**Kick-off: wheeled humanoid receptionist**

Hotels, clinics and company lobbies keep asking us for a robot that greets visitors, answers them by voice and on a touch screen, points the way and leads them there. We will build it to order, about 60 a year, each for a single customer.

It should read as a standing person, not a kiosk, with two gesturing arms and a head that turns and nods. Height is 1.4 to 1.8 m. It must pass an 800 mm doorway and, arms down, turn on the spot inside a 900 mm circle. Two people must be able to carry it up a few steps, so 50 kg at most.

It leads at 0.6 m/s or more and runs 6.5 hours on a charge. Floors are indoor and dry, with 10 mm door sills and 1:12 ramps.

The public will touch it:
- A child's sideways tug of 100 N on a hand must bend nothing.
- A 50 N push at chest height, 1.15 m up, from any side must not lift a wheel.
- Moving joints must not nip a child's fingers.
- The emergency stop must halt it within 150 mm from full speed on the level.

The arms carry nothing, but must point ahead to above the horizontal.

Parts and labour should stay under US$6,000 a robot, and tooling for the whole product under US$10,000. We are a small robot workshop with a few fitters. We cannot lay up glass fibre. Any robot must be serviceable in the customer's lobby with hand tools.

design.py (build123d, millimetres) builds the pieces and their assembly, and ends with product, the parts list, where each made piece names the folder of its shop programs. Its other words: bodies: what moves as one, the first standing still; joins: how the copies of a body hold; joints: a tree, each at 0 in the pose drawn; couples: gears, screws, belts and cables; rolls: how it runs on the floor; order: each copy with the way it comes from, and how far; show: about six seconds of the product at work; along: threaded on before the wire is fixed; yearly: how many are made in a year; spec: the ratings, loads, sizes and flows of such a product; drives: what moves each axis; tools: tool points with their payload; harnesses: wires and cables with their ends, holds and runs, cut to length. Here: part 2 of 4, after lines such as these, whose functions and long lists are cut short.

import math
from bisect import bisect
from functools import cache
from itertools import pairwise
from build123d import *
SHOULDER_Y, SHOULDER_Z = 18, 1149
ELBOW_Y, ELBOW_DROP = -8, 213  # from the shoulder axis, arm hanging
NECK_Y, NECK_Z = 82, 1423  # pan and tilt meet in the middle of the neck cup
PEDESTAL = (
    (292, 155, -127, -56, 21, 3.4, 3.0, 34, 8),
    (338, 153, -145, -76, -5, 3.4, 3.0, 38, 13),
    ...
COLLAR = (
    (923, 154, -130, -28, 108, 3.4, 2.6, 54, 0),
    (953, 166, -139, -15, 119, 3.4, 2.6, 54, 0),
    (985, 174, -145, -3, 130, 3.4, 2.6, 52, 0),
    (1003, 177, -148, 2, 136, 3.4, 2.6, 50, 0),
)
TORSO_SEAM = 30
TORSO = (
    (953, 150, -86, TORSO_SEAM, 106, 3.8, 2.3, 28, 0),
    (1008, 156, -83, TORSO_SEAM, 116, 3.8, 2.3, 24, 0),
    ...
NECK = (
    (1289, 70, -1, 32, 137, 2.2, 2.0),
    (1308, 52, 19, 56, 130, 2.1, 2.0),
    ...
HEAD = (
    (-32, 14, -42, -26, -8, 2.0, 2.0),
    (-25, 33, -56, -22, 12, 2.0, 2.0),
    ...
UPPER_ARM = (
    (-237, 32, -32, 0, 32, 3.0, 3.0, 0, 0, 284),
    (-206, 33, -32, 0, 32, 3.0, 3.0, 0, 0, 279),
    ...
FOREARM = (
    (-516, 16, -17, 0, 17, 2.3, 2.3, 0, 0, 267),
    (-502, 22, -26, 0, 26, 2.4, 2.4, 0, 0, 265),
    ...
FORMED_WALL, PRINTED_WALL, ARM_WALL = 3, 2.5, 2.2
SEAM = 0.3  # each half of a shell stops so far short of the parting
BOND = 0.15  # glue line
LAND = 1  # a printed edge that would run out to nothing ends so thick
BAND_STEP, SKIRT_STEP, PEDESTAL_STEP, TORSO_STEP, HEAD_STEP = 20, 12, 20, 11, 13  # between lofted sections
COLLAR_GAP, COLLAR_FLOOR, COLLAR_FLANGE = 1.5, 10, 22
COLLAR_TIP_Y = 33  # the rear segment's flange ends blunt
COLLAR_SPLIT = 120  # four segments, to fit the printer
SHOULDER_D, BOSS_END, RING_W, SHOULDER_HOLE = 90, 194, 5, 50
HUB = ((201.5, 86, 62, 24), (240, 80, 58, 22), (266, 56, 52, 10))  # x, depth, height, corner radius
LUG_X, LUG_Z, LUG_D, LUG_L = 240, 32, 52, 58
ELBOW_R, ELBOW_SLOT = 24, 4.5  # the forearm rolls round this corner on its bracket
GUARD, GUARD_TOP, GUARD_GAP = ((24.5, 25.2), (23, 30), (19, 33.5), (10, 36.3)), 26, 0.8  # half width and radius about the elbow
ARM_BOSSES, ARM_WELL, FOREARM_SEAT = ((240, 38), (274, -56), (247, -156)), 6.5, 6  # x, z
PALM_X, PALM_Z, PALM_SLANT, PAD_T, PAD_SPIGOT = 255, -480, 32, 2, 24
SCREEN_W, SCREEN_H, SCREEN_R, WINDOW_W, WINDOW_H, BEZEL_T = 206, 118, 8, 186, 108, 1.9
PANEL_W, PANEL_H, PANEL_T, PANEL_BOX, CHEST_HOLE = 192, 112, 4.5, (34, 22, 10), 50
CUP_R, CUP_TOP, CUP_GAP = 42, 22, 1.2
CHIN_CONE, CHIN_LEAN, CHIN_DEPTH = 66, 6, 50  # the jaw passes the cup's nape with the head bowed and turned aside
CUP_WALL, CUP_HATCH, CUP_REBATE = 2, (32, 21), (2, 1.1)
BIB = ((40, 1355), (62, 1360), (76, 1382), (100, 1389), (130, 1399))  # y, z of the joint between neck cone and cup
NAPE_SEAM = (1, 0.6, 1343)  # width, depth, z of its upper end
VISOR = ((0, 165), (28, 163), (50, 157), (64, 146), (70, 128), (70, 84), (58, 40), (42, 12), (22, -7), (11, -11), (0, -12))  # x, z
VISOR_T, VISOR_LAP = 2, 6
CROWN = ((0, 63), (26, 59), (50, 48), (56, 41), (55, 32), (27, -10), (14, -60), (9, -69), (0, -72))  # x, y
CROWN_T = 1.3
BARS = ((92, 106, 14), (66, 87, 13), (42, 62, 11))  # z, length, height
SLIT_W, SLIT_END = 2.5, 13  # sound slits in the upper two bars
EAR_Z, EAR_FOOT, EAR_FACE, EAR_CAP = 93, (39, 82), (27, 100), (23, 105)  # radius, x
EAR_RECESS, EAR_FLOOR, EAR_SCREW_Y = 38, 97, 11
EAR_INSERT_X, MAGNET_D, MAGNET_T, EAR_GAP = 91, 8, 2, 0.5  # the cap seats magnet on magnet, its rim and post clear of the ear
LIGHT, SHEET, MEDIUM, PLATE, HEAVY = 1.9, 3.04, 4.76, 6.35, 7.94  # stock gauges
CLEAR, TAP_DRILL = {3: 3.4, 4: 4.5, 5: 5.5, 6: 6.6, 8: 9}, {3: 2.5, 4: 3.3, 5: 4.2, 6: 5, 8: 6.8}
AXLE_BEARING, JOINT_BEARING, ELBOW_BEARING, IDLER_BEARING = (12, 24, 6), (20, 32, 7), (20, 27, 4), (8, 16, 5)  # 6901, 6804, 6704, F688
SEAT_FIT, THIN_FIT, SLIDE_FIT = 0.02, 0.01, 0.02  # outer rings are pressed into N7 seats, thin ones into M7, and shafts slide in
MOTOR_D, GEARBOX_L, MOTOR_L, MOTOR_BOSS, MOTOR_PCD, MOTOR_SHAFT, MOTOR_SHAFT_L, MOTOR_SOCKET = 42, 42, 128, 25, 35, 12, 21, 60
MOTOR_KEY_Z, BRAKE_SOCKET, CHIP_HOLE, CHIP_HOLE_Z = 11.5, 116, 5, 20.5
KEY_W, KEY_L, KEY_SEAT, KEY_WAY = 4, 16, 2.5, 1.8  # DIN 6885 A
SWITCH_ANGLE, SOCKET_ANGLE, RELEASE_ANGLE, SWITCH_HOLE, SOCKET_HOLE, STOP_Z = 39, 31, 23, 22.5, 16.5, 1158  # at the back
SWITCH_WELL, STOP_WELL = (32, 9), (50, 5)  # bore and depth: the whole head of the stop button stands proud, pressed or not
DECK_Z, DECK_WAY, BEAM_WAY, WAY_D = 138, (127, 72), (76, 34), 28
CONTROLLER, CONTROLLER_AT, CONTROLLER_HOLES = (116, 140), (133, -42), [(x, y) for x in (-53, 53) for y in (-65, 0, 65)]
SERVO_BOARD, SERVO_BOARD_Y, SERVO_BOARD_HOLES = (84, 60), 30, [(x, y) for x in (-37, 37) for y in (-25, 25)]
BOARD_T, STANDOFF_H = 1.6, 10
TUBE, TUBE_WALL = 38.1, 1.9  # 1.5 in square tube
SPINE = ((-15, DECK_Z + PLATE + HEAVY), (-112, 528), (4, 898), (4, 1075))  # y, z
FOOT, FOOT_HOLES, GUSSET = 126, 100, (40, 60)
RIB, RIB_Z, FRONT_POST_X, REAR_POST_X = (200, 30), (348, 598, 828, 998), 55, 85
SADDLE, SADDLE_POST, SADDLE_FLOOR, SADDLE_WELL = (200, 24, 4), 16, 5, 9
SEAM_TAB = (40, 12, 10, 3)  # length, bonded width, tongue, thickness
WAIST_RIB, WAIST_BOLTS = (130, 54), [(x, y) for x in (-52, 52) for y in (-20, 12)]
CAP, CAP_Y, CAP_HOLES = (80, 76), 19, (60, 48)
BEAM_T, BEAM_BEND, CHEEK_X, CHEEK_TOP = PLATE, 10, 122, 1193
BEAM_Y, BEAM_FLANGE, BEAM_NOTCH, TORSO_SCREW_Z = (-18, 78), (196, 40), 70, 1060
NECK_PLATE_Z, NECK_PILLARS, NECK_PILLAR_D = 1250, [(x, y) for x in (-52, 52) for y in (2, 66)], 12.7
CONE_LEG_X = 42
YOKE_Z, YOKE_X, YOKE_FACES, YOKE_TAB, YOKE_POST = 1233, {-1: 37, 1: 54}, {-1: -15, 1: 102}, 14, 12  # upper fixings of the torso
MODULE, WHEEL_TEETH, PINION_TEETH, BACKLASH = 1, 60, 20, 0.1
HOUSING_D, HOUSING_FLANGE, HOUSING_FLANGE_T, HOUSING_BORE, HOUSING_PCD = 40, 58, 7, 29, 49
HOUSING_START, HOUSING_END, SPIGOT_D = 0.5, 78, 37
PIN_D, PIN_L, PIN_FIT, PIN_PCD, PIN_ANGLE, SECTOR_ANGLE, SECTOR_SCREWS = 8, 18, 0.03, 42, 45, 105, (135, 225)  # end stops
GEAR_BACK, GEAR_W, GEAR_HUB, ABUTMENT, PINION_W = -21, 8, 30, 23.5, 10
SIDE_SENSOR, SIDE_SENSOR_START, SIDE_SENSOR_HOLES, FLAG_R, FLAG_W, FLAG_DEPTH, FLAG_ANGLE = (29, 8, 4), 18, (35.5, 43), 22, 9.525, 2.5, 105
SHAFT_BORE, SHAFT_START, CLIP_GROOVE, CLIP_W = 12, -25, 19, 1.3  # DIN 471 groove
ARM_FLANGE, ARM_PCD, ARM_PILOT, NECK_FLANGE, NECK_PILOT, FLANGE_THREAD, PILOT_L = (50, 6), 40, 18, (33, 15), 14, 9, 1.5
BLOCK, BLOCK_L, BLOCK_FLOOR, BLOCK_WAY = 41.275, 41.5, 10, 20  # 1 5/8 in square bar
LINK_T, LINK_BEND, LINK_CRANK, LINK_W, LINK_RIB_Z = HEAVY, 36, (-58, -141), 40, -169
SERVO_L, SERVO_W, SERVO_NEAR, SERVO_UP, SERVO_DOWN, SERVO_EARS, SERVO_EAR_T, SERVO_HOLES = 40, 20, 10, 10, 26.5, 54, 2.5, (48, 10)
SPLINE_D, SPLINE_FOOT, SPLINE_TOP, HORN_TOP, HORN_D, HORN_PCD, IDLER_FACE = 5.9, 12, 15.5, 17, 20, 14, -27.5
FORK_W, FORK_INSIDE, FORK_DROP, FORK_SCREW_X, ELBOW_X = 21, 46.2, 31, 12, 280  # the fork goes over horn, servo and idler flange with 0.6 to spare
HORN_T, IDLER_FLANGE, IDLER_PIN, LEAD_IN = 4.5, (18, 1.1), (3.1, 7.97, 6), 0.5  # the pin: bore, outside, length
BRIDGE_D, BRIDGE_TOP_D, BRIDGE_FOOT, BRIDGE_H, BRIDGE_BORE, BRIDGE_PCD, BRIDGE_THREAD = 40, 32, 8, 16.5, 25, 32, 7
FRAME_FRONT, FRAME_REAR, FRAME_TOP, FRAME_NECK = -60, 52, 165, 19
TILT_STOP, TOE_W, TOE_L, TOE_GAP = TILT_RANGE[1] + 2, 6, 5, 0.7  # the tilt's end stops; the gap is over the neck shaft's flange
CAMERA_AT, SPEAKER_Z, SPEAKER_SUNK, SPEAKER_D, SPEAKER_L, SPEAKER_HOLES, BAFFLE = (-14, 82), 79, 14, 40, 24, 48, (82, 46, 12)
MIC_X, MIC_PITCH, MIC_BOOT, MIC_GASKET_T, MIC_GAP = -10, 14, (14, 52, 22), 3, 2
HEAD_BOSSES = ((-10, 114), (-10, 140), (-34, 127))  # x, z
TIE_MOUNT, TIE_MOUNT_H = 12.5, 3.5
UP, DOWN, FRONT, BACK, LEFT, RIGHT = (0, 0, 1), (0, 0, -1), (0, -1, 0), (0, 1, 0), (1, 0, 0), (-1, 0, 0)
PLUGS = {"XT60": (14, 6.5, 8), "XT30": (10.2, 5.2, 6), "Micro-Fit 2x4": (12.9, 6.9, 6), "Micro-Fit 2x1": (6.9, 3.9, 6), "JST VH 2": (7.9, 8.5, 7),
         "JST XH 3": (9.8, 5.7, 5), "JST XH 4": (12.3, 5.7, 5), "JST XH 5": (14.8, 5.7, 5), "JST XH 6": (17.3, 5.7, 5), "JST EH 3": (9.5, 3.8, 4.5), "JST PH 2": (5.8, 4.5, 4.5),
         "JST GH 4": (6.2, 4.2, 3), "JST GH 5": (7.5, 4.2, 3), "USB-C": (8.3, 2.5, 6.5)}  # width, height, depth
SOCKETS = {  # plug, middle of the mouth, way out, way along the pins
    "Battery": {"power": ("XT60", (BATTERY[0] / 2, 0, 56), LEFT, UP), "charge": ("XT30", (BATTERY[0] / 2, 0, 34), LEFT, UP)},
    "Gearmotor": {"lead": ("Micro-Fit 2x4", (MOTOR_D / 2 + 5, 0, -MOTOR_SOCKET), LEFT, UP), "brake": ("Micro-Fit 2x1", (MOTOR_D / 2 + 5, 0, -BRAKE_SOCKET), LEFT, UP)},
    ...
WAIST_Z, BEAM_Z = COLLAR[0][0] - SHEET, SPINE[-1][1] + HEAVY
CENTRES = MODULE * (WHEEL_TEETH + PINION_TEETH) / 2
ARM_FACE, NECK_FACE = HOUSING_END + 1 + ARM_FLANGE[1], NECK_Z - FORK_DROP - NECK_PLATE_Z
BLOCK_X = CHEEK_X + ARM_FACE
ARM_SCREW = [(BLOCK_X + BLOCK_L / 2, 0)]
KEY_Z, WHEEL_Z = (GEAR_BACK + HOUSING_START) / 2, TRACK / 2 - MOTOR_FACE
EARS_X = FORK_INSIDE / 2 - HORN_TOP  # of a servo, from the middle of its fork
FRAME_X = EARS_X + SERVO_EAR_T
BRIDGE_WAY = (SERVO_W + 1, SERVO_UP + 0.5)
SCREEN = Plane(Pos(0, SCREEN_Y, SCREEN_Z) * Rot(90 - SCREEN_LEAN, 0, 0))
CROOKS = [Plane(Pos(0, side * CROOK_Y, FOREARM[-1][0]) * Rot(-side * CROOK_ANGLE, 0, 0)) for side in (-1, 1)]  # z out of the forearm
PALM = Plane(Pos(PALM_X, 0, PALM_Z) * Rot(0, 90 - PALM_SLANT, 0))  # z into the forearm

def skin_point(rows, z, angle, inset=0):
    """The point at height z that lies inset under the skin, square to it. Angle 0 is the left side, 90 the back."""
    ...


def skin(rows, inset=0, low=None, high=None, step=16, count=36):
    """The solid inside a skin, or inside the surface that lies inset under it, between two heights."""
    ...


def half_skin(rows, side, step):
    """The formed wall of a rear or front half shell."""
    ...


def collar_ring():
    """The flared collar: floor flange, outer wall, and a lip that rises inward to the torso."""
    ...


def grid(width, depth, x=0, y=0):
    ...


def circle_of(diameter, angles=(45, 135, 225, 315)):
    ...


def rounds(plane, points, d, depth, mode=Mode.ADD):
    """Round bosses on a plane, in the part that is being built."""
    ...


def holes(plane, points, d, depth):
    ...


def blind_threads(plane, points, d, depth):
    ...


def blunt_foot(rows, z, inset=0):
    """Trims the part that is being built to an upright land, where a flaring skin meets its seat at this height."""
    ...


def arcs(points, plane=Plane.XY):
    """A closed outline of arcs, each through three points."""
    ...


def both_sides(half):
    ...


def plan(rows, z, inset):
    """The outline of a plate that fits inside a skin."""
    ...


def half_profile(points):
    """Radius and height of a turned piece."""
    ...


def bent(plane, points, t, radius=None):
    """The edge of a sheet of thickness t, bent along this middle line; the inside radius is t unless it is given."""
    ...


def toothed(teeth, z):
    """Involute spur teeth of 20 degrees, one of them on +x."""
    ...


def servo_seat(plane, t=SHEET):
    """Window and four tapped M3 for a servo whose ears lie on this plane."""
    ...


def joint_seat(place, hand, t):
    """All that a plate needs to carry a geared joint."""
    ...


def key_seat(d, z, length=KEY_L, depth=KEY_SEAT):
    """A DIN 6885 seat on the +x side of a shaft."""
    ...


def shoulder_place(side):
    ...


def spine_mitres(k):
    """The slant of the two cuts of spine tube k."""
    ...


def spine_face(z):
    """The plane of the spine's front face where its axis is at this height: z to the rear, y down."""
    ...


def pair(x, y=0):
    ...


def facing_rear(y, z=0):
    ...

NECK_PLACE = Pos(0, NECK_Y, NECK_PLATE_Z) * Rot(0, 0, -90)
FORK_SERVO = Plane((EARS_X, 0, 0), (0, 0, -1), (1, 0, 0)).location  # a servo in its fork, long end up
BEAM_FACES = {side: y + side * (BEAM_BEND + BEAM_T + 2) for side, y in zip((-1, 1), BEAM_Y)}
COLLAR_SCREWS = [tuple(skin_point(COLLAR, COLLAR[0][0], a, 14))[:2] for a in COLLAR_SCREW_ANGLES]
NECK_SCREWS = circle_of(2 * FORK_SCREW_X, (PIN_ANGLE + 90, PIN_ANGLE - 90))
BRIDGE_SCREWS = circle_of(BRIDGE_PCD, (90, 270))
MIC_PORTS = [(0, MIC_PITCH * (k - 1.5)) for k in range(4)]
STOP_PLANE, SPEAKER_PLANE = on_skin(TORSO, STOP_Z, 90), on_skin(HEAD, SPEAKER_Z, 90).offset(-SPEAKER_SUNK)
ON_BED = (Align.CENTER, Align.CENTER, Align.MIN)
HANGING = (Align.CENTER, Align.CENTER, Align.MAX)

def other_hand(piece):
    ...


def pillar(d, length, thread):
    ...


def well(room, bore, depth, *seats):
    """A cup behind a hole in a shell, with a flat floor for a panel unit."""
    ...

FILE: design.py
# ---------------------------------------------------------------- spine and pedestal
def spine_tube(k):
    length, (start, end) = math.dist(*SPINE[k:k + 2]), spine_mitres(k)
    with BuildPart() as tube:
        with BuildSketch(Plane.XY.offset(-TUBE)):
            RectangleRounded(TUBE, TUBE, 2 * TUBE_WALL)
            RectangleRounded(TUBE - 2 * TUBE_WALL, TUBE - 2 * TUBE_WALL, TUBE_WALL, mode=Mode.SUBTRACT)
        extrude(amount=length + 2 * TUBE)
        split(bisect_by=Plane(Rot(start, 0, 0)))
        split(bisect_by=Plane(Pos(0, 0, length) * Rot(end, 0, 0)), keep=Keep.BOTTOM)
    return tube.part


def make_spine_shin():
    return spine_tube(0)


def make_spine_thigh():
    return spine_tube(1)


def make_spine_mast():
    return spine_tube(2)


def make_spine_foot():
    with BuildPart() as foot:
        with BuildSketch():
            RectangleRounded(FOOT, FOOT, 10)
            Circle(6, mode=Mode.SUBTRACT)  # vents the tube
        extrude(amount=HEAVY)
        holes(Plane.XY, grid(FOOT_HOLES, FOOT_HOLES), 8, HEAVY)
    return foot.part


def make_gusset():
    out, up = GUSSET
    with BuildPart() as gusset:
        with BuildSketch():
            Polygon((6, 0), (out, 0), (out, 6), (6, up), (0, up), (0, 6), align=None)
        extrude(amount=SHEET)
    return gusset.part


def make_rib():
    with BuildPart() as rib:
        with BuildSketch():
            RectangleRounded(*RIB, 6)
        extrude(amount=MEDIUM)
        holes(Plane.XY, pair(FRONT_POST_X), CLEAR[4], MEDIUM)
        holes(Plane.XY, pair(REAR_POST_X), 4, MEDIUM)
    return rib.part


def make_waist_rib():
    back = SPINE[-1][0] + TUBE / 2
    with BuildPart() as rib:
        with BuildSketch():
            with Locations((0, back - WAIST_RIB[1] / 2)):
                RectangleRounded(*WAIST_RIB, 6)
            with Locations((0, back)):
                Rectangle(TUBE + 0.6, 2 * TUBE, mode=Mode.SUBTRACT)
        extrude(amount=MEDIUM)
        holes(Plane.XY, WAIST_BOLTS, 4, MEDIUM)
    return rib.part


def make_spine_cap():
    with BuildPart() as cap:
        with BuildSketch():
            RectangleRounded(*CAP, 8)
        extrude(amount=HEAVY)
        holes(Plane.XY, grid(*CAP_HOLES), 6, HEAVY)
    return cap.part


def make_waist_plate():
    with BuildPart() as plate:
        with BuildSketch():
            add(plan(PEDESTAL, WAIST_Z, FORMED_WALL + 0.8))
            with Locations((0, SPINE[-1][0] - TUBE / 2 - 4 + 100)):  # slides on round the spine, and lets the cables by
                RectangleRounded(TUBE + 8, 200, 4, mode=Mode.SUBTRACT)
            with Locations(*pair(92, -30)):
                RectangleRounded(46, 100, 14, mode=Mode.SUBTRACT)
        extrude(amount=SHEET, dir=(0, 0, 1))
        holes(Plane.XY, WAIST_BOLTS, CLEAR[4], SHEET)
        holes(Plane.XY, COLLAR_SCREWS, 3.9, SHEET)
    return plate.part


def make_pedestal_front():
    with BuildPart() as shell:
        add(half_skin(PEDESTAL, -1, PEDESTAL_STEP))
    return shell.part


def make_pedestal_rear():
    with BuildPart() as shell:
        add(half_skin(PEDESTAL, 1, PEDESTAL_STEP))
        for z in RIB_Z[:3]:
            holes(spine_face(z), pair(REAR_POST_X), SADDLE_WELL, 150)
    return shell.part


def make_seam_tab():
    """Bonded inside one half shell, it laps the other; z outward, x across the seam."""
    length, bonded, tongue, t = SEAM_TAB
    with BuildPart() as tab:
        with BuildSketch(Plane.XZ):
            Polygon((0, 0), (-bonded, -0.5), (-bonded, -t), (tongue, -t), (tongue, 1 - t), (tongue - 3, -0.5), align=None)
        extrude(amount=length / 2, both=True)
    return tab.part


def saddle(rows, seat, side, length=SADDLE[0], rear_x=REAR_POST_X, reach=55):
    """A strip bonded across a shell, with two posts that reach the frame: inserts in front, sunk screws behind."""
    _, height, thickness = SADDLE
    z = round(seat.origin.Z)
    room, hollow = (skin(rows, FORMED_WALL + inset, z - reach, z + reach, 0.4 * reach, 48).moved(seat.location.inverse()) for inset in (BOND, thickness))
    with BuildPart() as piece:
        with BuildSketch():
            Rectangle(length, height)
        extrude(amount=side * 120)
        add(hollow, mode=Mode.SUBTRACT)
        with BuildSketch():
            with Locations(*pair(rear_x if side > 0 else FRONT_POST_X)):
                Rectangle(SADDLE_POST, height)
        extrude(amount=side * 120)
        add(room, mode=Mode.INTERSECT)
        if side > 0:
            holes(Plane.XY, pair(rear_x), CLEAR[4], SADDLE_FLOOR)
            holes(Plane.XY.offset(SADDLE_FLOOR), pair(rear_x), SADDLE_WELL, 120)
        else:
            holes(Plane.XY, pair(FRONT_POST_X), 5, -9)
    return piece.part


def rib_face(k, side):
    return spine_face(RIB_Z[k]).offset(0 if side > 0 else -MEDIUM)


def rib_saddle(k, side):
    return saddle(PEDESTAL, rib_face(k, side), side)


def make_shin_saddle_front():
    return rib_saddle(0, -1)


def make_shin_saddle_rear():
    return rib_saddle(0, 1)


def make_knee_saddle_front():
    return rib_saddle(1, -1)


def make_knee_saddle_rear():
    return rib_saddle(1, 1)


def make_hip_saddle_front():
    return rib_saddle(2, -1)


def make_hip_saddle_rear():
    return rib_saddle(2, 1)


def collar_segment(x, y, width, depth):
    with BuildPart() as segment:
        with Locations((x, y, COLLAR[0][0])):
            Box(width, depth, 200)
        add(collar_ring(), mode=Mode.INTERSECT)
        holes(Plane.XY.offset(COLLAR[0][0]), COLLAR_SCREWS, 2.8, COLLAR_FLOOR + 1)
    return segment.part


def make_collar_front():
    return collar_segment(0, -100, 2 * COLLAR_SPLIT, 200)


def make_collar_rear():
    return collar_segment(0, COLLAR_TIP_Y + 100, 2 * COLLAR_SPLIT, 200)


@cache
def make_collar_left():
    return collar_segment(COLLAR_SPLIT + BOND + 50, 0, 100, 400)


def make_collar_right():
    return other_hand(make_collar_left())


# ---------------------------------------------------------------- torso
def make_shoulder_beam():
    """A channel whose ends are bent up as the cheeks that carry the shoulder joints."""
    (front, back), t, web = BEAM_Y, BEAM_T, Plane.XY.offset(BEAM_Z)
    x, z, low = CHEEK_X + t / 2, BEAM_Z + t / 2, BEAM_Z + t - BEAM_FLANGE[1]
    y0, y1 = BEAM_FACES[-1] + t / 2, BEAM_FACES[1] - t / 2
    with BuildPart() as beam:
        extrude(bent(Plane.XZ.offset(-front), [(-x, CHEEK_TOP), (-x, z), (x, z), (x, CHEEK_TOP)], t, BEAM_BEND), amount=back - front, dir=(0, 1, 0))
        fillet(beam.edges().filter_by(Axis.X).group_by(Axis.Z)[-1], 10)
        extrude(bent(Plane.YZ, [(y0, low), (y0, z), (y1, z), (y1, low)], t, BEAM_BEND), amount=BEAM_FLANGE[0] / 2, both=True)
        with Locations((0, front, z)):  # for the screen's plug
            Box(BEAM_NOTCH, BEAM_FLANGE[1], 2 * BEAM_FLANGE[1], align=(Align.CENTER, Align.MAX, Align.CENTER), mode=Mode.SUBTRACT)
        for side in (1, -1):
            joint_seat(shoulder_place(side), side, t)
        holes(web, grid(*CAP_HOLES, 0, CAP_Y), CLEAR[6], t)
        holes(web, NECK_PILLARS, CLEAR[5], t)
        holes(web, [(x, y + SERVO_BOARD_Y) for x, y in SERVO_BOARD_HOLES], 3, t)
        holes(web, pair(*BEAM_WAY), WAY_D, t)
        holes(facing_rear(BEAM_FACES[-1], TORSO_SCREW_Z), pair(FRONT_POST_X), CLEAR[4], t)
        holes(facing_rear(BEAM_FACES[1], TORSO_SCREW_Z), pair(FRONT_POST_X), 9, -t)  # for the driver
        holes(facing_rear(BEAM_FACES[1], TORSO_SCREW_Z), pair(REAR_POST_X), 5.4, -t)  # M4 self-clinching nuts
    return beam.part


def torso_half(side):
    with BuildPart() as shell:
        add(half_skin(TORSO, side, TORSO_STEP))
        holes(Plane.YZ.offset(-BOSS_END), [(SHOULDER_Y, SHOULDER_Z)], SHOULDER_HOLE, 2 * BOSS_END)
        if side > 0:
            holes(facing_rear(BEAM_FACES[1], TORSO_SCREW_Z), pair(REAR_POST_X), SADDLE_WELL, 100)
            holes(facing_rear(YOKE_FACES[1], YOKE_Z), pair(YOKE_X[1]), SADDLE_WELL, 100)
            holes(STOP_PLANE.offset(2), [(0, 0)], STOP_WELL[0], -10)
        else:
            holes(SCREEN, [(0, 0)], CHEST_HOLE, -30)
            holes(facing_rear(YOKE_FACES[-1], YOKE_Z), pair(YOKE_X[-1]), YOKE_POST + 0.5, -40)
    return shell.part


def make_torso_front():
    return torso_half(-1)


def make_torso_rear():
    return torso_half(1)


def make_stop_well():
    return well(skin(TORSO, FORMED_WALL + BOND, STOP_Z - 44, STOP_Z + 44, TORSO_STEP, 64), *STOP_WELL, (STOP_PLANE, SWITCH_HOLE))


def make_torso_saddle_front():
    return saddle(TORSO, facing_rear(BEAM_FACES[-1], TORSO_SCREW_Z), -1)


def make_torso_saddle_rear():
    return saddle(TORSO, facing_rear(BEAM_FACES[1], TORSO_SCREW_Z), 1)


def make_yoke_saddle_rear():
    return saddle(TORSO, facing_rear(YOKE_FACES[1], YOKE_Z), 1, 2 * YOKE_X[1] + SADDLE_POST + 8, YOKE_X[1], 16)


def chest():
    """The upper torso with a glue line round it."""
    return skin(TORSO, -BOND, 1085, TORSO[-1][0] + 4, 9, 48)


@cache
def shoulder_boss():
    with BuildPart() as boss:
        rounds(Plane.YZ.offset(BOSS_END), [(SHOULDER_Y, SHOULDER_Z)], SHOULDER_D, -40)
        holes(Plane.YZ.offset(BOSS_END), [(SHOULDER_Y, SHOULDER_Z)], SHOULDER_HOLE, -40)
        add(chest(), mode=Mode.SUBTRACT)
    return boss.part


def boss_half(side):
    with BuildPart() as half:
        add(shoulder_boss())
        split(bisect_by=Plane((0, TORSO_SEAM + side * SEAM, 0), z_dir=(0, side, 0)))
    return half.part


def make_left_boss_front():
    return boss_half(-1)


def make_left_boss_rear():
    return boss_half(1)


def make_right_boss_front():
    return other_hand(boss_half(-1))


def make_right_boss_rear():
    return other_hand(boss_half(1))


def make_shoulder_ring():
    with BuildPart() as ring:
        Cylinder(SHOULDER_D / 2, RING_W, align=ON_BED)
        Hole(HOUSING_D / 2 + BOND)
        chamfer(ring.edges().filter_by(GeomType.CIRCLE), 0.5)
    return ring.part


def make_screen_wedge():
    """z out of the screen's face. Two posts locate it in the chest, and take a finger's push to the neck plate."""
    seat, panel = Plane(SCREEN.location.inverse() * facing_rear(YOKE_FACES[-1], YOKE_Z).location), Plane.XY.offset(-BEZEL_T - PANEL_T - 0.5)
    with BuildPart() as wedge:
        with BuildSketch(Plane.XY.offset(-BEZEL_T)):
            RectangleRounded(SCREEN_W, SCREEN_H, SCREEN_R)
        extrude(amount=-64)
        with Locations((0, 0, -BEZEL_T)):
            Box(PANEL_W + 0.6, PANEL_H + 0.6, PANEL_T, align=HANGING, mode=Mode.SUBTRACT)
        with BuildSketch():
            RectangleRounded(PANEL_W - 16, PANEL_H - 14, 12)
        extrude(amount=-70, mode=Mode.SUBTRACT)
        with BuildSketch(panel):
            with Locations(*pair(YOKE_X[-1])):
                Rectangle(YOKE_POST + 6, PANEL_H)
        extrude(amount=-50)
        add(chest().moved(SCREEN.location.inverse()), mode=Mode.SUBTRACT)
        with BuildPart():
            rounds(seat, pair(YOKE_X[-1]), YOKE_POST, -40)
            split(bisect_by=panel.offset(-1), keep=Keep.BOTTOM)
        holes(seat, pair(YOKE_X[-1]), 5, -9)
    return wedge.part


def make_bezel():
    with BuildPart() as bezel:
        with BuildSketch():
            RectangleRounded(SCREEN_W, SCREEN_H, SCREEN_R)
            RectangleRounded(WINDOW_W, WINDOW_H, 3, mode=Mode.SUBTRACT)
        extrude(amount=-BEZEL_T)
    return bezel.part


# ---------------------------------------------------------------- geared joint
def joint_housing(plate):
    """Its flange lies on a plate of this thickness."""
    (_, seat, width), flange = JOINT_BEARING, Plane.XY.offset(plate)
    with BuildPart() as housing:
        rounds(flange, [(0, 0)], HOUSING_D, HOUSING_END - plate)
        rounds(flange, [(0, 0)], HOUSING_FLANGE, HOUSING_FLANGE_T)
        rounds(flange, [(0, 0)], SPIGOT_D, HOUSING_START - plate)
        Hole(HOUSING_BORE / 2)
        holes(Plane.XY.offset(HOUSING_START), [(0, 0)], seat - SEAT_FIT, width)
        holes(Plane.XY.offset(HOUSING_END), [(0, 0)], seat - SEAT_FIT, -width)
        ends = housing.edges().filter_by(GeomType.CIRCLE).group_by(Axis.Z)
        chamfer(ends[0] + ends[-1], 0.5)
        holes(flange, circle_of(HOUSING_PCD), 4, HOUSING_FLANGE_T)
    return housing.part


def make_joint_housing():
    return joint_housing(SHEET)


def make_shoulder_housing():
    return joint_housing(BEAM_T)


def joint_shaft(face, flange, thickness, pilot, screws):
    r = (JOINT_BEARING[0] - SLIDE_FIT) / 2
    with BuildPart() as shaft:
        revolve(half_profile([(0, SHAFT_START), (r - 0.5, SHAFT_START), (r, SHAFT_START + 0.5), (r, GEAR_BACK - CLIP_W), (CLIP_GROOVE / 2, GEAR_BACK - CLIP_W),
                              (CLIP_GROOVE / 2, GEAR_BACK), (r, GEAR_BACK), (r, HOUSING_END), (ABUTMENT / 2, HOUSING_END), (ABUTMENT / 2, face - thickness),
                              (flange / 2, face - thickness), (flange / 2, face), (pilot / 2, face), (pilot / 2, face + PILOT_L - 0.3),
                              (pilot / 2 - 0.3, face + PILOT_L), (0, face + PILOT_L)]))
        Hole(SHAFT_BORE / 2)
        key_seat(JOINT_BEARING[0], KEY_Z)
        blind_threads(Plane.XY.offset(face), screws, 4, -FLANGE_THREAD)
    return shaft.part


def make_shoulder_shaft():
    return joint_shaft(ARM_FACE, *ARM_FLANGE, ARM_PILOT - 0.1, circle_of(ARM_PCD))


def make_neck_shaft():
    return joint_shaft(NECK_FACE, *NECK_FLANGE, NECK_PILOT - 0.2, NECK_SCREWS)


def make_spur_wheel():
    with BuildPart() as wheel:
        extrude(toothed(WHEEL_TEETH, GEAR_BACK), amount=GEAR_W, dir=(0, 0, 1))
        rounds(Plane.XY.offset(GEAR_BACK), [(0, 0)], GEAR_HUB, HOUSING_START - 2 - GEAR_BACK)
        rounds(Plane.XY.offset(HOUSING_START), [(0, 0)], ABUTMENT, -2)
        Hole(JOINT_BEARING[0] / 2 + 0.01)
        Box(JOINT_BEARING[0] / 2 + KEY_WAY, KEY_W, -3 * GEAR_BACK, align=(Align.MIN, Align.CENTER, Align.CENTER), mode=Mode.SUBTRACT)
        holes(Plane.XY.offset(GEAR_BACK), circle_of(PIN_PCD, [PIN_ANGLE]), PIN_D - PIN_FIT, GEAR_W)
        with BuildSketch(Plane.XY.offset(GEAR_BACK + GEAR_W)):  # this groove faces the side sensor over one half of the travel
            with BuildLine(mode=Mode.PRIVATE):
                middle = CenterArc((0, 0), FLAG_R, PIN_ANGLE + 180, FLAG_ANGLE)
            SlotArc(middle, FLAG_W)
        extrude(amount=FLAG_DEPTH, dir=(0, 0, -1), mode=Mode.SUBTRACT)
    return wheel.part


def make_stop_sector():
    """The wheel's pin meets its ends 94 degrees to either side of the middle of the travel; its ear carries the side sensor."""
    with BuildPart() as sector:
        with BuildSketch():
            Circle(HOUSING_PCD / 2 + 7)
            Circle(GEAR_HUB / 2 + 1.5, mode=Mode.SUBTRACT)
            Polygon((0, 0), *circle_of(2 * HOUSING_PCD, (SECTOR_ANGLE, 180, -SECTOR_ANGLE)), align=None, mode=Mode.INTERSECT)
            with Locations((-SIDE_SENSOR_HOLES[0], 0)):
                RectangleRounded(26, SIDE_SENSOR[1] + 4, 4)
        extrude(amount=-HEAVY)
        holes(Plane.XY, [(-x, 0) for x in SIDE_SENSOR_HOLES], 3, -HEAVY)
        holes(Plane.XY, circle_of(HOUSING_PCD, SECTOR_SCREWS), CLEAR[4], -HEAVY)
    return sector.part


def make_fork():
    """The U-bracket of both elbows: the horn lies on its +x leg, the idler bearing in the other."""
    x, low = (FORK_INSIDE + SHEET) / 2, SHEET / 2 - FORK_DROP
    with BuildPart() as fork:
        extrude(bent(Plane.XZ, [(-x, 0), (-x, low), (x, low), (x, 0)], SHEET), amount=FORK_W / 2, both=True)
        for side, bore in ((1, 6), (-1, IDLER_BEARING[1] - THIN_FIT)):
            leg = Plane.YZ.offset(side * FORK_INSIDE / 2)
            rounds(leg, [(0, 0)], FORK_W, side * SHEET)
            holes(leg, [(0, 0)], bore, side * SHEET)
        holes(Plane.YZ.offset(FORK_INSIDE / 2), circle_of(HORN_PCD), 3.2, SHEET)
        holes(Plane.XY.offset(-FORK_DROP), pair(FORK_SCREW_X), 4.3, SHEET)
    return fork.part


def make_neck_fork():
    """The same bracket for the head's tilt, with a hole for the neck shaft's pilot and the wires."""
    with BuildPart() as fork:
        add(make_fork())
        holes(Plane.XY.offset(-FORK_DROP), [(0, 0)], NECK_PILOT, SHEET)
    return fork.part


def make_idler_pin():
    """Screwed to the servo's back. The idler bearing floats along it, so the horn alone locates the fork, and a wide or narrow fork loads no bearing."""
    bore, outside, length = IDLER_PIN
    with BuildPart() as pin:
        Cylinder(outside / 2, length, align=ON_BED)
        chamfer(pin.edges().sort_by(Axis.Z)[-1], LEAD_IN)
        Hole(bore / 2)
    return pin.part

# ---------------------------------------------------------------- arms
def make_shoulder_block():
    """z along the shoulder axis; the elbow's lead turns down through the channel toward -y."""
    with BuildPart() as block:
        Box(BLOCK, BLOCK, BLOCK_L, align=ON_BED)
        with BuildSketch(Plane.XY.offset(BLOCK_FLOOR)):
            SlotCenterPoint((0, -BLOCK / 2), (0, 0), BLOCK_WAY)
        extrude(amount=BLOCK_L, mode=Mode.SUBTRACT)
        holes(Plane.XY, [(0, 0)], ARM_PILOT, BLOCK_FLOOR)
        holes(Plane.XY, circle_of(ARM_PCD), CLEAR[4], BLOCK_L)
        holes(Plane.YZ.offset(-BLOCK / 2), [(0, BLOCK_L / 2)], 4, BLOCK)  # for the rear cover, whichever side that is
    return block.part


@cache
def make_left_arm_link():
    top, low = BLOCK_X + BLOCK_L + LINK_T / 2, ELBOW_X + EARS_X - LINK_T / 2
    half, straight, end = BLOCK / 2, LINK_RIB_Z + 4, -ELBOW_DROP - 19
    with BuildPart() as link:
        extrude(bent(Plane.XZ, [(top, BLOCK), (top, LINK_CRANK[0]), (low, LINK_CRANK[1]), (low, end - 5)], LINK_T, LINK_BEND), amount=BLOCK, both=True)
        with BuildSketch(Plane.YZ):
            front, back = ELBOW_Y - LINK_W / 2, ELBOW_Y + LINK_W / 2
            Polygon((half, half), (-half, half), (-half, -half), (front, straight), (front, end + 13), (front + 11, end), (back - 11, end), (back, end + 13),
                    (back, straight), (half, -half), align=None)
        extrude(amount=2 * ELBOW_X, mode=Mode.INTERSECT)
        holes(Plane.YZ, circle_of(ARM_PCD), CLEAR[4], 2 * ELBOW_X)
        servo = Plane(Pos(ELBOW_X, ELBOW_Y, -ELBOW_DROP) * FORK_SERVO)
        servo_seat(servo, LINK_T)
        holes(servo, BRIDGE_SCREWS, CLEAR[3], -LINK_T)
    return link.part


def make_right_arm_link():
    return other_hand(make_left_arm_link())


def make_elbow_bridge():
    """Straddles the servo and carries a bearing round its horn, so that a knock on the forearm bypasses the servo's shaft."""
    _, seat, width = ELBOW_BEARING
    bore, r = BRIDGE_BORE / 2, (seat - THIN_FIT) / 2
    with BuildPart() as bridge:
        revolve(half_profile([(bore, 0), (BRIDGE_D / 2, 0), (BRIDGE_D / 2, BRIDGE_FOOT), (BRIDGE_TOP_D / 2, BRIDGE_H), (r + 0.3, BRIDGE_H), (r, BRIDGE_H - 0.3),
                              (r, BRIDGE_H - width), (bore, BRIDGE_H - width)]))
        Box(2 * BRIDGE_D, *BRIDGE_WAY, align=ON_BED, mode=Mode.SUBTRACT)
        blind_threads(Plane.XY, BRIDGE_SCREWS, 3, BRIDGE_THREAD)
    return bridge.part


def guard_ring(play):
    """The room that the elbow guard sweeps."""
    half = [(x + play, r + (play if k else -play)) for k, (x, r) in enumerate(GUARD)]
    with BuildPart() as swept:
        with BuildSketch(Plane.XZ):
            Polygon(*half, *[(-x, r) for x, r in half[::-1]], align=None)
        revolve(axis=Axis.X)
        split(bisect_by=Plane.XZ.offset(-1), keep=Keep.BOTTOM)
    return swept.part


def make_elbow_guard():
    """Stands on the forearm, and rolls out of the upper arm as the elbow bends, to keep fingers out of the gap behind."""
    near, far, link, top = FORK_W / 2 + 0.3, FORK_W / 2 - 2 * ELBOW_Y, LINK_W / 2 + 1.5, FOREARM[-1][0] + ELBOW_DROP + 0.3
    foot, screws = Plane.XY.offset(-FORK_DROP), pair(FORK_SCREW_X, -2 * ELBOW_Y)
    with BuildPart() as guard:
        with BuildSketch(Plane.YZ):
            Polygon((near, top), (2 * link, top), (2 * link, GUARD_TOP), (link, GUARD_TOP), (link, 0), (near, 0), align=None)
        extrude(amount=FORK_INSIDE, both=True)
        add(guard_ring(0), mode=Mode.INTERSECT)
        with Locations((0, (near + far) / 2, -FORK_DROP)):
            Box(2 * FORK_SCREW_X + 14, far - near, FORK_DROP + top + 0.5, align=ON_BED)
        holes(foot, screws, 3.9, SHEET)
        holes(foot.offset(SHEET), screws, 7.4, FORK_DROP)
    return guard.part


def upper_arm_body(inset):
    """Arm, hub and lug as one solid, or the room inside them."""
    low, high = UPPER_ARM[0][0] + inset, UPPER_ARM[-1][0] - inset
    with BuildPart() as body:
        add(skin(UPPER_ARM, inset, low, high, 20, 24))
        with BuildSketch(Plane.YZ):
            with Locations((ELBOW_Y, -ELBOW_DROP)):
                Rectangle(2 * ELBOW_R, 2 * ELBOW_R, align=Align.MAX)
                Circle(ELBOW_R + 0.3 - inset, mode=Mode.SUBTRACT)
        extrude(amount=2 * ELBOW_X, mode=Mode.SUBTRACT)
        for (x, depth, height, corner), shift in zip(HUB, (inset, 0, -inset)):
            with BuildSketch(Plane.YZ.offset(x + shift)):
                RectangleRounded(depth - 2 * inset, height - 2 * inset, corner - inset)
        loft()
        with Locations((LUG_X, 0, LUG_Z)):
            Cylinder(LUG_D / 2 - inset, LUG_L - 2 * inset, rotation=(90, 0, -90))
    return body.part


@cache
def upper_arm():
    """Ribs seat the cover on the block and on the link's edges; three screws from behind draw the halves together."""
    with BuildPart() as room:
        add(upper_arm_body(ARM_WALL))
        with Locations(*[(BLOCK_X + BLOCK_L / 2, y * (BLOCK / 2 + 15), z) for y in (-1, 1) for z in (-9, 9)]):
            Box(BLOCK_L - 12, 30, 2.5, mode=Mode.SUBTRACT)
        with BuildSketch(Plane.XY.offset(LINK_RIB_Z)):
            with Locations((ELBOW_X + EARS_X - LINK_T / 2, ELBOW_Y)):
                Rectangle(LINK_T + 8, 100)
                Rectangle(LINK_T + 8, LINK_W - 8, mode=Mode.SUBTRACT)
                Rectangle(LINK_T + 0.8, LINK_W + 0.8, mode=Mode.SUBTRACT)
        extrude(amount=2, both=True, mode=Mode.SUBTRACT)
        holes(Plane.XZ.offset(-50), ARM_BOSSES, 10, 100)
        holes(Plane.XZ.offset(-BLOCK / 2), ARM_SCREW, 14, -30)
    with BuildPart() as guard_way:
        add(guard_ring(GUARD_GAP))
        split(bisect_by=Plane.XY.offset(2 * ARM_WALL - ELBOW_R), keep=Keep.BOTTOM)
    with BuildPart() as arm:
        add(upper_arm_body(0))
        add(room.part, mode=Mode.SUBTRACT)
        add(guard_way.part.moved(Pos(ELBOW_X, ELBOW_Y, -ELBOW_DROP)), mode=Mode.SUBTRACT)
        holes(Plane.YZ.offset(HUB[0][0]), [(0, 0)], ARM_FLANGE[0] + 1, ARM_WALL + 1)
        with Locations((ELBOW_X, 0, UPPER_ARM[0][0])):
            Box(FORK_INSIDE, FORK_W / 2, 4 * ARM_WALL, align=(Align.CENTER, Align.MIN, Align.CENTER), mode=Mode.SUBTRACT)
        with Locations(*[(ELBOW_X + side * (FORK_INSIDE + SHEET) / 2, ELBOW_Y + FORK_W / 2 + 1, FORK_W / 2 + 1 - ELBOW_DROP) for side in (1, -1)]):
            Box(ELBOW_SLOT, 50, 50, align=(Align.CENTER, Align.MAX, Align.MAX), mode=Mode.SUBTRACT)
    return arm.part


@cache
def make_left_upper_arm_front():
    """The outer lips of the fork's slots are cut back to a land."""
    reach, sleeve = (FORK_INSIDE + SHEET + ELBOW_SLOT) / 2 + LAND, skin(UPPER_ARM, 0, UPPER_ARM[0][0], UPPER_ARM[-1][0], 20, 24)
    with BuildPart() as lips:
        for x in (ELBOW_X - reach, ELBOW_X + reach):
            with Locations((x, ELBOW_Y, FORK_W / 2 + 1 - ELBOW_DROP)):
                Box(ELBOW_SLOT, 50, 50, align=(Align.CENTER, Align.MAX, Align.MAX))
            extrude(sleeve.intersect(Plane.YZ.offset(x)).faces(), amount=ELBOW_SLOT, dir=LEFT, both=True, mode=Mode.SUBTRACT)
    with BuildPart() as half:
        add(upper_arm())
        add(lips.part, mode=Mode.SUBTRACT)
        split(bisect_by=Plane.XZ)
        holes(Plane.XZ, ARM_BOSSES, 2.3, 11)
    return half.part


@cache
def make_left_upper_arm_rear():
    with BuildPart() as half:
        add(upper_arm())
        split(bisect_by=Plane.XZ, keep=Keep.BOTTOM)
        holes(Plane.XZ, ARM_BOSSES, 3.2, -4)
        holes(Plane.XZ.offset(-4), ARM_BOSSES, ARM_WELL, -50)
        holes(Plane.XZ, ARM_SCREW, CLEAR[4], -50)
        holes(Plane.XZ.offset(-BLOCK / 2 - 4), ARM_SCREW, SADDLE_WELL, -50)
    return half.part


def make_right_upper_arm_front():
    return other_hand(make_left_upper_arm_front())


def make_right_upper_arm_rear():
    return other_hand(make_left_upper_arm_rear())


def forearm_body(inset, floor):
    """The forearm with its slanted tip, its bevelled top and the recess for the fork, which is open toward the body; or the room inside it."""
    with BuildPart() as body:
        add(skin(FOREARM, inset, FOREARM[0][0] + inset, FOREARM[-1][0] - inset, 14, 24))
        split(bisect_by=PALM.offset(inset))
        for crook in CROOKS:
            split(bisect_by=crook.offset(-inset), keep=Keep.BOTTOM)
        with Locations((ELBOW_X + FORK_INSIDE / 2 + SHEET + 0.25 + inset, 0, -ELBOW_DROP - FORK_DROP - floor)):
            Box(2 * FORK_INSIDE, FORK_W - 2 * ELBOW_Y + 0.5 + 2 * inset, 20, align=(Align.MAX, Align.CENTER, Align.MIN), mode=Mode.SUBTRACT)
    return body.part


def make_forearm():
    """The same on both arms: two of its four bosses take the fork, the others the guard. Its top stays within 4 mm of the upper arm, too close for a finger."""
    seat, bosses = Plane.XY.offset(-ELBOW_DROP - FORK_DROP), grid(2 * FORK_SCREW_X, -2 * ELBOW_Y, ELBOW_X)
    with BuildPart() as forearm:
        add(forearm_body(0, 0))
        add(forearm_body(ARM_WALL, FOREARM_SEAT), mode=Mode.SUBTRACT)
        rounds(seat, bosses, 9, -14)
        holes(seat, bosses, 2.8, -14)
        holes(seat, [(ELBOW_X, 0)], 12, -FOREARM_SEAT)  # lets the powder out
        holes(PALM, [(0, 0)], PAD_SPIGOT, ARM_WALL + 0.5)
    return forearm.part


def make_tip_pad():
    with BuildPart() as tip:
        add(skin(FOREARM, 1, FOREARM[0][0] + 1, FOREARM[4][0], 14, 24).moved(PALM.location.inverse()))
        split(bisect_by=Plane.XY)
    with BuildPart() as pad:
        extrude(tip.faces().filter_by(Plane.XY)[0], amount=PAD_T, dir=(0, 0, -1))
        Cylinder(PAD_SPIGOT / 2 - BOND, ARM_WALL, align=ON_BED)
    return pad.part


# ---------------------------------------------------------------- neck and head
def make_neck_pillar():
    return pillar(NECK_PILLAR_D, NECK_PLATE_Z - BEAM_Z - BEAM_T, 5)


def make_neck_plate():
    """Four tabs are bent down from it for the top of the torso."""
    (_, front), (x, _) = NECK_PILLARS[0], NECK_PILLARS[-1]
    back, low = YOKE_FACES[1] - 2 * SHEET - 2, YOKE_Z - NECK_PLATE_Z
    with BuildPart() as plate:
        with BuildSketch() as outline:
            half = [(x + 9, front - 9), (x + 9, back), (CONE_LEG_X, back), (24, NECK_Y + 34)]
            Polygon(*half, *[(-u, v) for u, v in half[::-1]], align=None)
            corners = outline.vertices().group_by(Axis.Y)
            fillet(corners[0] + corners[-1], 8)
        extrude(amount=SHEET)
        for side, face in YOKE_FACES.items():
            y = face - side * SHEET / 2
            for tab, _ in pair(YOKE_X[side]):
                extrude(bent(Plane.YZ.offset(tab), [(y - side * 10, SHEET / 2), (y, SHEET / 2), (y, low - YOKE_TAB / 2)], SHEET), amount=YOKE_TAB / 2, both=True)
            holes(facing_rear(face, low), pair(YOKE_X[side]), 4 if side > 0 else CLEAR[4], -side * SHEET)
        joint_seat(Pos(0, 0, -NECK_PLATE_Z) * NECK_PLACE, 1, SHEET)
        holes(Plane.XY, NECK_PILLARS, CLEAR[5], SHEET)
        holes(Plane.XY, pair(CONE_LEG_X, NECK_Y), 3.9, SHEET)
        holes(Plane.XY, [(x - 4, NECK_Y - CENTRES)], 14, SHEET)  # the pan servo's lead
    return plate.part


def below_bib():
    with BuildPart() as wedge:
        with BuildSketch(Plane.YZ):
            with BuildLine():
                FilletPolyline(*BIB, radius=12)
                Polyline(BIB[-1], (200, BIB[-1][1]), (200, NECK_PLATE_Z), (-50, NECK_PLATE_Z), (-50, BIB[0][1]), BIB[0])
            make_face()
        extrude(amount=100, both=True)
    return wedge.part


def make_neck_cone():
    foot = Plane.XY.offset(NECK_PLATE_Z + SHEET)
    with BuildPart() as room:
        add(skin(NECK, ARM_WALL, NECK[0][0] - 2, NECK[-1][0] + 2, 10, 24))
        holes(foot, pair(CONE_LEG_X, NECK_Y), 10, 100)
    width, depth, top = NAPE_SEAM
    with BuildSketch(Plane.YZ) as seam:
        with BuildLine():
            floor = Spline(*[tuple(skin_point(NECK, z, 90, depth))[1:] for z in range(NECK[0][0] - 2, top + 1, 8)])
            Polyline(floor @ 1, floor @ 1 + (10, 0), floor @ 0 + (10, 0), floor @ 0)
        make_face()
    with BuildPart() as cone:
        add(skin(NECK, step=10, count=24))
        blunt_foot(NECK, NECK[0][0])
        extrude(seam.sketch, amount=width / 2, both=True, mode=Mode.SUBTRACT)
        add(room.part, mode=Mode.SUBTRACT)
        add(below_bib(), mode=Mode.INTERSECT)
        rounds(foot, pair(CONE_LEG_X, NECK_Y), 10, NECK[0][0] - foot.origin.Z)
        holes(foot, pair(CONE_LEG_X, NECK_Y), 2.8, 12)
    return cone.part


def cup_hatch(play, under):
    """A patch of the ball on its +x side, with a lip that lies in a rebate."""
    (width, height), (lip, depth) = CUP_HATCH, CUP_REBATE
    with BuildPart() as patch:
        with BuildSketch(Plane.YZ):
            SlotOverall(width + 2 * lip - play, height + 2 * lip - play)
        extrude(amount=CUP_R + 1)
        Sphere(CUP_R - depth + under, rotation=(0, 0, 90), mode=Mode.SUBTRACT)
        with BuildSketch(Plane.YZ):
            SlotOverall(width - play, height - play)
        extrude(amount=CUP_R + 1)
    return patch.part


def make_cup_hatch():
    with BuildPart() as hatch:
        Sphere(CUP_R, rotation=(0, 0, 90))
        Sphere(CUP_R - CUP_WALL, rotation=(0, 0, 90), mode=Mode.SUBTRACT)
        add(cup_hatch(0.6, 0.1), mode=Mode.INTERSECT)
    return hatch.part


def make_neck_cup():
    """The head's opening slides over this ball; two hatches let a driver reach the tilt screws, and keep fingers out."""
    with BuildPart() as cup:
        for inset, mode in ((0, Mode.ADD), (CUP_WALL, Mode.SUBTRACT)):
            add(skin(NECK, inset, NECK[3][0] - inset, NECK[-1][0] + inset, 10, 24), mode=mode)
            with Locations((0, NECK_Y, NECK_Z)):
                Sphere(CUP_R - inset, mode=mode)
        add(below_bib(), mode=Mode.SUBTRACT)
        split(bisect_by=Plane.XY.offset(NECK_Z + CUP_TOP), keep=Keep.BOTTOM)
        for turn in (0, 180):
            add(Pos(0, NECK_Y, NECK_Z) * Rot(0, 0, turn) * cup_hatch(0, 0), mode=Mode.SUBTRACT)
    return cup.part


def make_head_frame():
    """A side plate for the tilt servo, with flanges for camera (front), microphones (top) and shell (rear).
    At each end of the tilt a toe lies flat against the edge of the neck fork's base."""
    x, t = FRAME_X + SHEET / 2, SHEET
    front, rear, top = FRAME_FRONT + 10, FRAME_REAR - 10, FRAME_TOP - 10
    rear_toe = [Vector(FORK_W / 2 + y, TOE_GAP - FORK_DROP + z).rotate(Axis.Z, TILT_STOP) for y, z in ((0, TOE_L), (0, 0), (TOE_W, 0))]
    front_toe = [Vector(-p.X, p.Y) for p in reversed(rear_toe)]
    with BuildPart() as frame:
        with BuildSketch(Plane.YZ.offset(FRAME_X)) as plate:
            Polygon(*rear_toe, (FRAME_NECK, 0), (FRAME_NECK, 38), (rear, 50), (rear, top), (-36, top), (front, 102), (front, 62),
                    (-FRAME_NECK, 38), (-FRAME_NECK, 0), *front_toe, align=None)
            fillet([plate.vertices().sort_by_distance(root)[0] for root in (rear_toe[0], front_toe[-1])], t / 2)
            with Locations((-2, 108)):
                RectangleRounded(50, 64, 12, mode=Mode.SUBTRACT)
        extrude(amount=t)
        extrude(bent(Plane.XY.offset(62), [(x, front), (x, FRAME_FRONT + t / 2), (-32, FRAME_FRONT + t / 2)], t), amount=40, dir=(0, 0, 1))
        extrude(bent(Plane.XY.offset(106), [(x, rear), (x, FRAME_REAR - t / 2), (-45, FRAME_REAR - t / 2)], t), amount=44, dir=(0, 0, 1))
        extrude(bent(Plane.XZ, [(x, top), (x, FRAME_TOP - t / 2), (-20, FRAME_TOP - t / 2)], t), amount=36, both=True)
        servo_seat(Plane(FORK_SERVO).offset(SERVO_EAR_T + t))
        holes(Plane.XZ.offset(-FRAME_FRONT), [(CAMERA_AT[0], CAMERA_AT[1] + dz) for dz in (-10, 10)], CLEAR[3], -t)
        holes(Plane.XZ.offset(-FRAME_REAR), HEAD_BOSSES, CLEAR[4], t)
        holes(Plane.XY.offset(FRAME_TOP), [(MIC_X, y) for y in (-30, 30)], 3, -t)
    return frame.part


def head_body(inset):
    return skin(HEAD, inset, HEAD[0][0] + max(inset, 0), HEAD[-1][0] - inset, HEAD_STEP, 28)


def head_layer(outline, way, outer, inner):
    """What lies between two depths under the head's skin, within an outline seen along way."""
    with BuildPart() as layer:
        extrude(outline, amount=120, dir=way)
        add(head_body(outer), mode=Mode.INTERSECT)
        add(head_body(inner), mode=Mode.SUBTRACT)
    return layer.part


def bars(play):
    with BuildSketch(Plane.XZ) as slots:
        for z, length, height in BARS:
            with Locations((0, z)):
                SlotOverall(length + play, height + play)
    return slots.sketch


def microphone_ports():
    holes(Plane.XY.offset(FRAME_TOP), [(MIC_X, y) for _, y in MIC_PORTS], 2.5, 50)


def make_microphone_gasket():
    """Seals each microphone to its own port. At its free thickness: the crown squeezes it by a third."""
    with BuildPart() as gasket:
        with BuildSketch():
            RectangleRounded(*MIC_BOOT[:2], 2)
        extrude(amount=MIC_GASKET_T)
        holes(Plane.XY, MIC_PORTS, 4, MIC_GASKET_T)
    return gasket.part


@cache
def head_shell():
    with BuildPart() as room:
        add(head_body(PRINTED_WALL))
        with Locations(*[(x, 0, EAR_Z) for x in (-EAR_FACE[1], EAR_FACE[1])]):  # pads for the ear screws
            Box(40, 2 * EAR_SCREW_Y + 14, 14, mode=Mode.SUBTRACT)
        holes(Plane.XZ.offset(-FRAME_REAR), HEAD_BOSSES, 11, -60)
        with BuildSketch(Plane.YZ.offset(MIC_X)):  # a flat seat for the gasket, with a lead-in on each half
            with Locations((0, FRAME_TOP + MIC_BOOT[2] + MIC_GAP)):
                Polygon(*both_sides([(0, 1.5), (3, 0), (MIC_BOOT[1] / 2 + 1, 0), (MIC_BOOT[1] / 2 + 1, 20), (0, 20)]), align=None)
        extrude(amount=MIC_BOOT[0] / 2 + 1, both=True, mode=Mode.SUBTRACT)
    with BuildPart() as shell:
        add(head_body(0))
        add(room.part, mode=Mode.SUBTRACT)
        leaning = Plane.XZ.rotated((CHIN_LEAN, 0, 0))
        with BuildSketch(leaning):  # socket for the neck cup, opened out under chin and jaw
            Circle(CUP_R + CUP_GAP)
            Polygon((0, 0), (0, -CHIN_DEPTH), (CHIN_DEPTH * math.tan(math.radians(CHIN_CONE)), -CHIN_DEPTH), align=None)
            split(bisect_by=Plane.YZ)
        revolve(axis=Axis(leaning.origin, leaning.y_dir), mode=Mode.SUBTRACT)
        holes(Plane.YZ.offset(-EAR_FACE[1]), pair(EAR_SCREW_Y, EAR_Z), 4.2, 2 * EAR_FACE[1])
        for side in (1, -1):
            holes(Plane.YZ.offset(side * (EAR_INSERT_X - 6)), pair(EAR_SCREW_Y, EAR_Z), 5.2, side * 12)
        microphone_ports()
    return shell.part


def make_head_front():
    with BuildPart() as half:
        add(head_shell())
        split(bisect_by=Plane.XZ)
        with BuildSketch(Plane.XZ.offset(30)):
            add(arcs(both_sides(VISOR)))
            offset(amount=-VISOR_LAP)
        extrude(amount=100, dir=(0, -1, 0), mode=Mode.SUBTRACT)
    return half.part


def make_head_rear():
    with BuildPart() as half:
        add(head_shell())
        split(bisect_by=Plane.XZ, keep=Keep.BOTTOM)
        extrude(bars(0.5), amount=120, dir=(0, 1, 0), mode=Mode.SUBTRACT)
        holes(Plane.XZ.offset(-FRAME_REAR), HEAD_BOSSES, 5.2, -8)
    return half.part


def make_visor():
    return head_layer(arcs(both_sides(VISOR), Plane.XZ.offset(25)), (0, -1, 0), -BOND - VISOR_T, -BOND)


def crown_cap(side):
    """The cap over the microphones parts where the head does."""
    with BuildPart() as cap:
        add(head_layer(arcs(both_sides(CROWN), Plane.XY.offset(EAR_Z)), (0, 0, 1), -BOND - CROWN_T, -BOND))
        microphone_ports()
        split(bisect_by=Plane((0, 0, 0), z_dir=(0, side, 0)))
    return cap.part


def make_crown_cap_front():
    return crown_cap(-1)


def make_crown_cap_rear():
    return crown_cap(1)


def make_grille():
    """Three bars, tied together inside the shell by the loudspeaker's baffle; its cone plays through their slits only."""
    with BuildSketch(Plane.XZ) as ties:
        with Locations(*pair(22, (BARS[1][0] + BARS[2][0]) / 2)):
            Rectangle(10, BARS[1][0] - BARS[2][0])
    with BuildPart() as webs:
        extrude(ties.sketch, amount=120, dir=(0, 1, 0))
        add(head_body(PRINTED_WALL + 3), mode=Mode.SUBTRACT)
        with BuildSketch(SPEAKER_PLANE):
            RectangleRounded(*BAFFLE)
        extrude(amount=SPEAKER_SUNK)
        add(head_body(PRINTED_WALL + BOND), mode=Mode.INTERSECT)
    with BuildPart() as slits:
        with BuildSketch(Plane.XZ):
            for z, length, _ in BARS[:2]:
                with Locations((0, z)):
                    SlotOverall(length - 2 * SLIT_END, SLIT_W)
        extrude(amount=-120)
        split(bisect_by=SPEAKER_PLANE.offset(1.5))
    with BuildPart() as grille:
        add(head_layer(bars(0), BACK, -BOND - CROWN_T, PRINTED_WALL + 2))
        add(webs.part)
        add(slits.part, mode=Mode.SUBTRACT)
        holes(SPEAKER_PLANE, [(0, 0)], SPEAKER_D - 4, 3)
        holes(SPEAKER_PLANE, pair(SPEAKER_HOLES / 2), 2.3, 10)
    return grille.part


@cache
def make_left_ear():
    """Bridges the joint of the head, with a screw into each half."""
    with BuildPart() as ear:
        with Locations((EAR_FOOT[1], 0, EAR_Z)):
            Cone(EAR_FOOT[0], EAR_FACE[0], EAR_FACE[1] - EAR_FOOT[1], rotation=(0, 90, 0), align=ON_BED)
        add(head_body(0).moved(Pos(LAND, 0, 0)), mode=Mode.SUBTRACT)
        extrude(ear.faces().filter_by(GeomType.BSPLINE), amount=LAND, dir=RIGHT)
        holes(Plane.YZ.offset(EAR_FLOOR), [(0, EAR_Z)], EAR_RECESS, 10)
        holes(Plane.YZ, pair(EAR_SCREW_Y, EAR_Z), CLEAR[4], EAR_FLOOR)
        holes(Plane.YZ.offset(EAR_FLOOR), [(0, EAR_Z)], MAGNET_D + 0.2, -MAGNET_T)
    return ear.part


def make_right_ear():
    return other_hand(make_left_ear())


def make_ear_cap():
    with BuildPart() as cap:
        rounds(Plane.XY.offset(EAR_GAP), [(0, 0)], 2 * EAR_CAP[0], EAR_CAP[1] - EAR_FACE[1] - EAR_GAP)
        chamfer(cap.edges().sort_by(Axis.Z)[-1], 1.2)
        rounds(Plane.XY.offset(EAR_GAP), [(0, 0)], EAR_RECESS - 0.6, EAR_FLOOR - EAR_FACE[1])
        holes(Plane.XY.offset(2), [(0, 0)], EAR_RECESS - 5, -5)
        post = Plane.XY.offset(EAR_FLOOR + EAR_GAP - EAR_FACE[1])
        rounds(post, [(0, 0)], MAGNET_D + 4, 6)
        holes(post, [(0, 0)], MAGNET_D + 0.2, MAGNET_T - EAR_GAP)
    return cap.part


# ---------------------------------------------------------------- boards
def bare_board(size, screws):
    with BuildPart() as board:
        Box(*size, BOARD_T, align=ON_BED)
        holes(Plane.XY, screws, 3.2, BOARD_T)
    return board.part


def make_controller_board():
    return bare_board(CONTROLLER, CONTROLLER_HOLES)


def make_servo_board():
    return bare_board(SERVO_BOARD, SERVO_BOARD_HOLES)


# ---------------------------------------------------------------- bought parts
@cache
def screw(standard, d, length):
    head, height = {"ISO4762": (1.5 * d + 1, d), "ISO7380": (1.9 * d if d < 6 else 1.75 * d, 0.55 * d), "TAPPING": (1.9 * d, 0.83 * d), "ISO4026": (0, 0)}[standard]
    tip, point = (0.1 * d, 0.8 * d) if standard == "TAPPING" else (0.39 * d, 0.11 * d)
    crown = {"ISO4762": [(head / 2, 0), (head / 2, 0.9 * height), (0.45 * head, height)], "ISO4026": [],
             "ISO7380": [(head / 2, 0), (head / 2, 0.15 * height), (0.42 * head, 0.6 * height), (0.24 * head, height)],
             "TAPPING": [(head / 2, 0), (head / 2, 0.58 * height), (0.33 * head, height)]}[standard]
    with BuildPart() as piece:
        revolve(half_profile([(0, -length), (tip, -length), (d / 2, point - length), (d / 2, 0), *crown, (0, height)]))
        with BuildSketch(Plane.XY.offset(height)):
            if standard == "TAPPING":
                Rectangle(d, 0.22 * d)
                Rectangle(0.22 * d, d)
            else:
                RegularPolygon({"ISO4762": 0.39, "ISO7380": 0.32, "ISO4026": 0.25}[standard] * d, 6, major_radius=False)
        extrude(amount=-0.55 * (height or d), mode=Mode.SUBTRACT)
    return piece.part


def ring(bore, outside, low, high):
    with BuildPart() as piece:
        rounds(Plane.XY.offset(low), [(0, 0)], outside, high - low)
        holes(Plane.XY.offset(low), [(0, 0)], bore, high - low)
    return piece.part


def inner_ring(bore, outside, width):
    return ring(bore, bore + 0.32 * (outside - bore), 0, width)


def outer_ring(bore, outside, width):
    return ring(bore + 0.36 * (outside - bore), outside, 0, width)


def flanged(bore, outside, length, flange, thickness):
    with BuildPart() as piece:
        Cylinder(outside / 2, length, align=ON_BED)
        Cylinder(flange / 2, thickness, align=ON_BED)
        Hole(bore / 2)
    return piece.part


def sockets(name):
    for plug, mouth, out, row in SOCKETS[name].values():
        width, height, depth = PLUGS[plug]
        with Locations(Plane(mouth, row, out)):
            Box(width + 0.3, height + 0.3, depth, align=HANGING, mode=Mode.SUBTRACT)


def make_tie_mount():
    """The bundle lies along x."""
    with BuildPart() as mount:
        Box(TIE_MOUNT, TIE_MOUNT, 1, align=ON_BED)
        Box(7, 4, TIE_MOUNT_H, align=ON_BED)
        with Locations((0, 0, 1)):
            Box(4, 4, 1.4, align=ON_BED, mode=Mode.SUBTRACT)
    return mount.part


def make_key():
    with BuildPart() as key:
        with BuildSketch(Plane.YZ):
            SlotOverall(KEY_L, KEY_W, rotation=90)
        extrude(amount=KEY_W)
    return key.part


def make_circlip():
    with BuildPart() as clip:
        with BuildSketch():
            with Locations((0.5, 0)):
                Circle(CLIP_GROOVE / 2 + 2.1)
            with Locations((-11.3, 0)):
                RectangleRounded(4.4, 10, 1.5)
                Rectangle(8, 1.6, mode=Mode.SUBTRACT)
            with Locations((-11.4, 2.8), (-11.4, -2.8)):
                Circle(1, mode=Mode.SUBTRACT)
            Circle(CLIP_GROOVE / 2, mode=Mode.SUBTRACT)
        extrude(amount=-1.2)
    return clip.part


def make_standoff():
    with BuildPart() as standoff:
        with BuildSketch():
            RegularPolygon(5.5 / 2, 6, major_radius=False)
        extrude(amount=STANDOFF_H)
        rounds(Plane.XY, [(0, 0)], 3, -3)
        holes(Plane.XY.offset(STANDOFF_H), [(0, 0)], 3, -7)
    return standoff.part


def make_gearmotor():
    with BuildPart() as motor:
        Cylinder(MOTOR_D / 2, GEARBOX_L, align=HANGING)
        with BuildSketch(Plane.XY.offset(-GEARBOX_L)) as stator:
            Rectangle(MOTOR_D + 0.4, MOTOR_D + 0.4)
            chamfer(stator.vertices(), 4)
        extrude(amount=GEARBOX_L - MOTOR_L)
        rounds(Plane.XY, [(0, 0)], MOTOR_BOSS, 2.5)
        holes(Plane.XY.offset(2.5), [(0, 0)], MOTOR_SHAFT + 0.1, -12.5)
        holes(Plane.XY, circle_of(MOTOR_PCD), 4, -8)
        with Locations((MOTOR_D / 2, 0, -MOTOR_SOCKET), (MOTOR_D / 2, 0, -BRAKE_SOCKET)):
            Box(10, 10, 16)
        sockets("Gearmotor")
    return motor.part


def make_gearmotor_shaft():
    with BuildPart() as shaft:
        rounds(Plane.XY.offset(-10), [(0, 0)], MOTOR_SHAFT, MOTOR_SHAFT_L + 10)
        key_seat(MOTOR_SHAFT, MOTOR_KEY_Z)
    return shaft.part
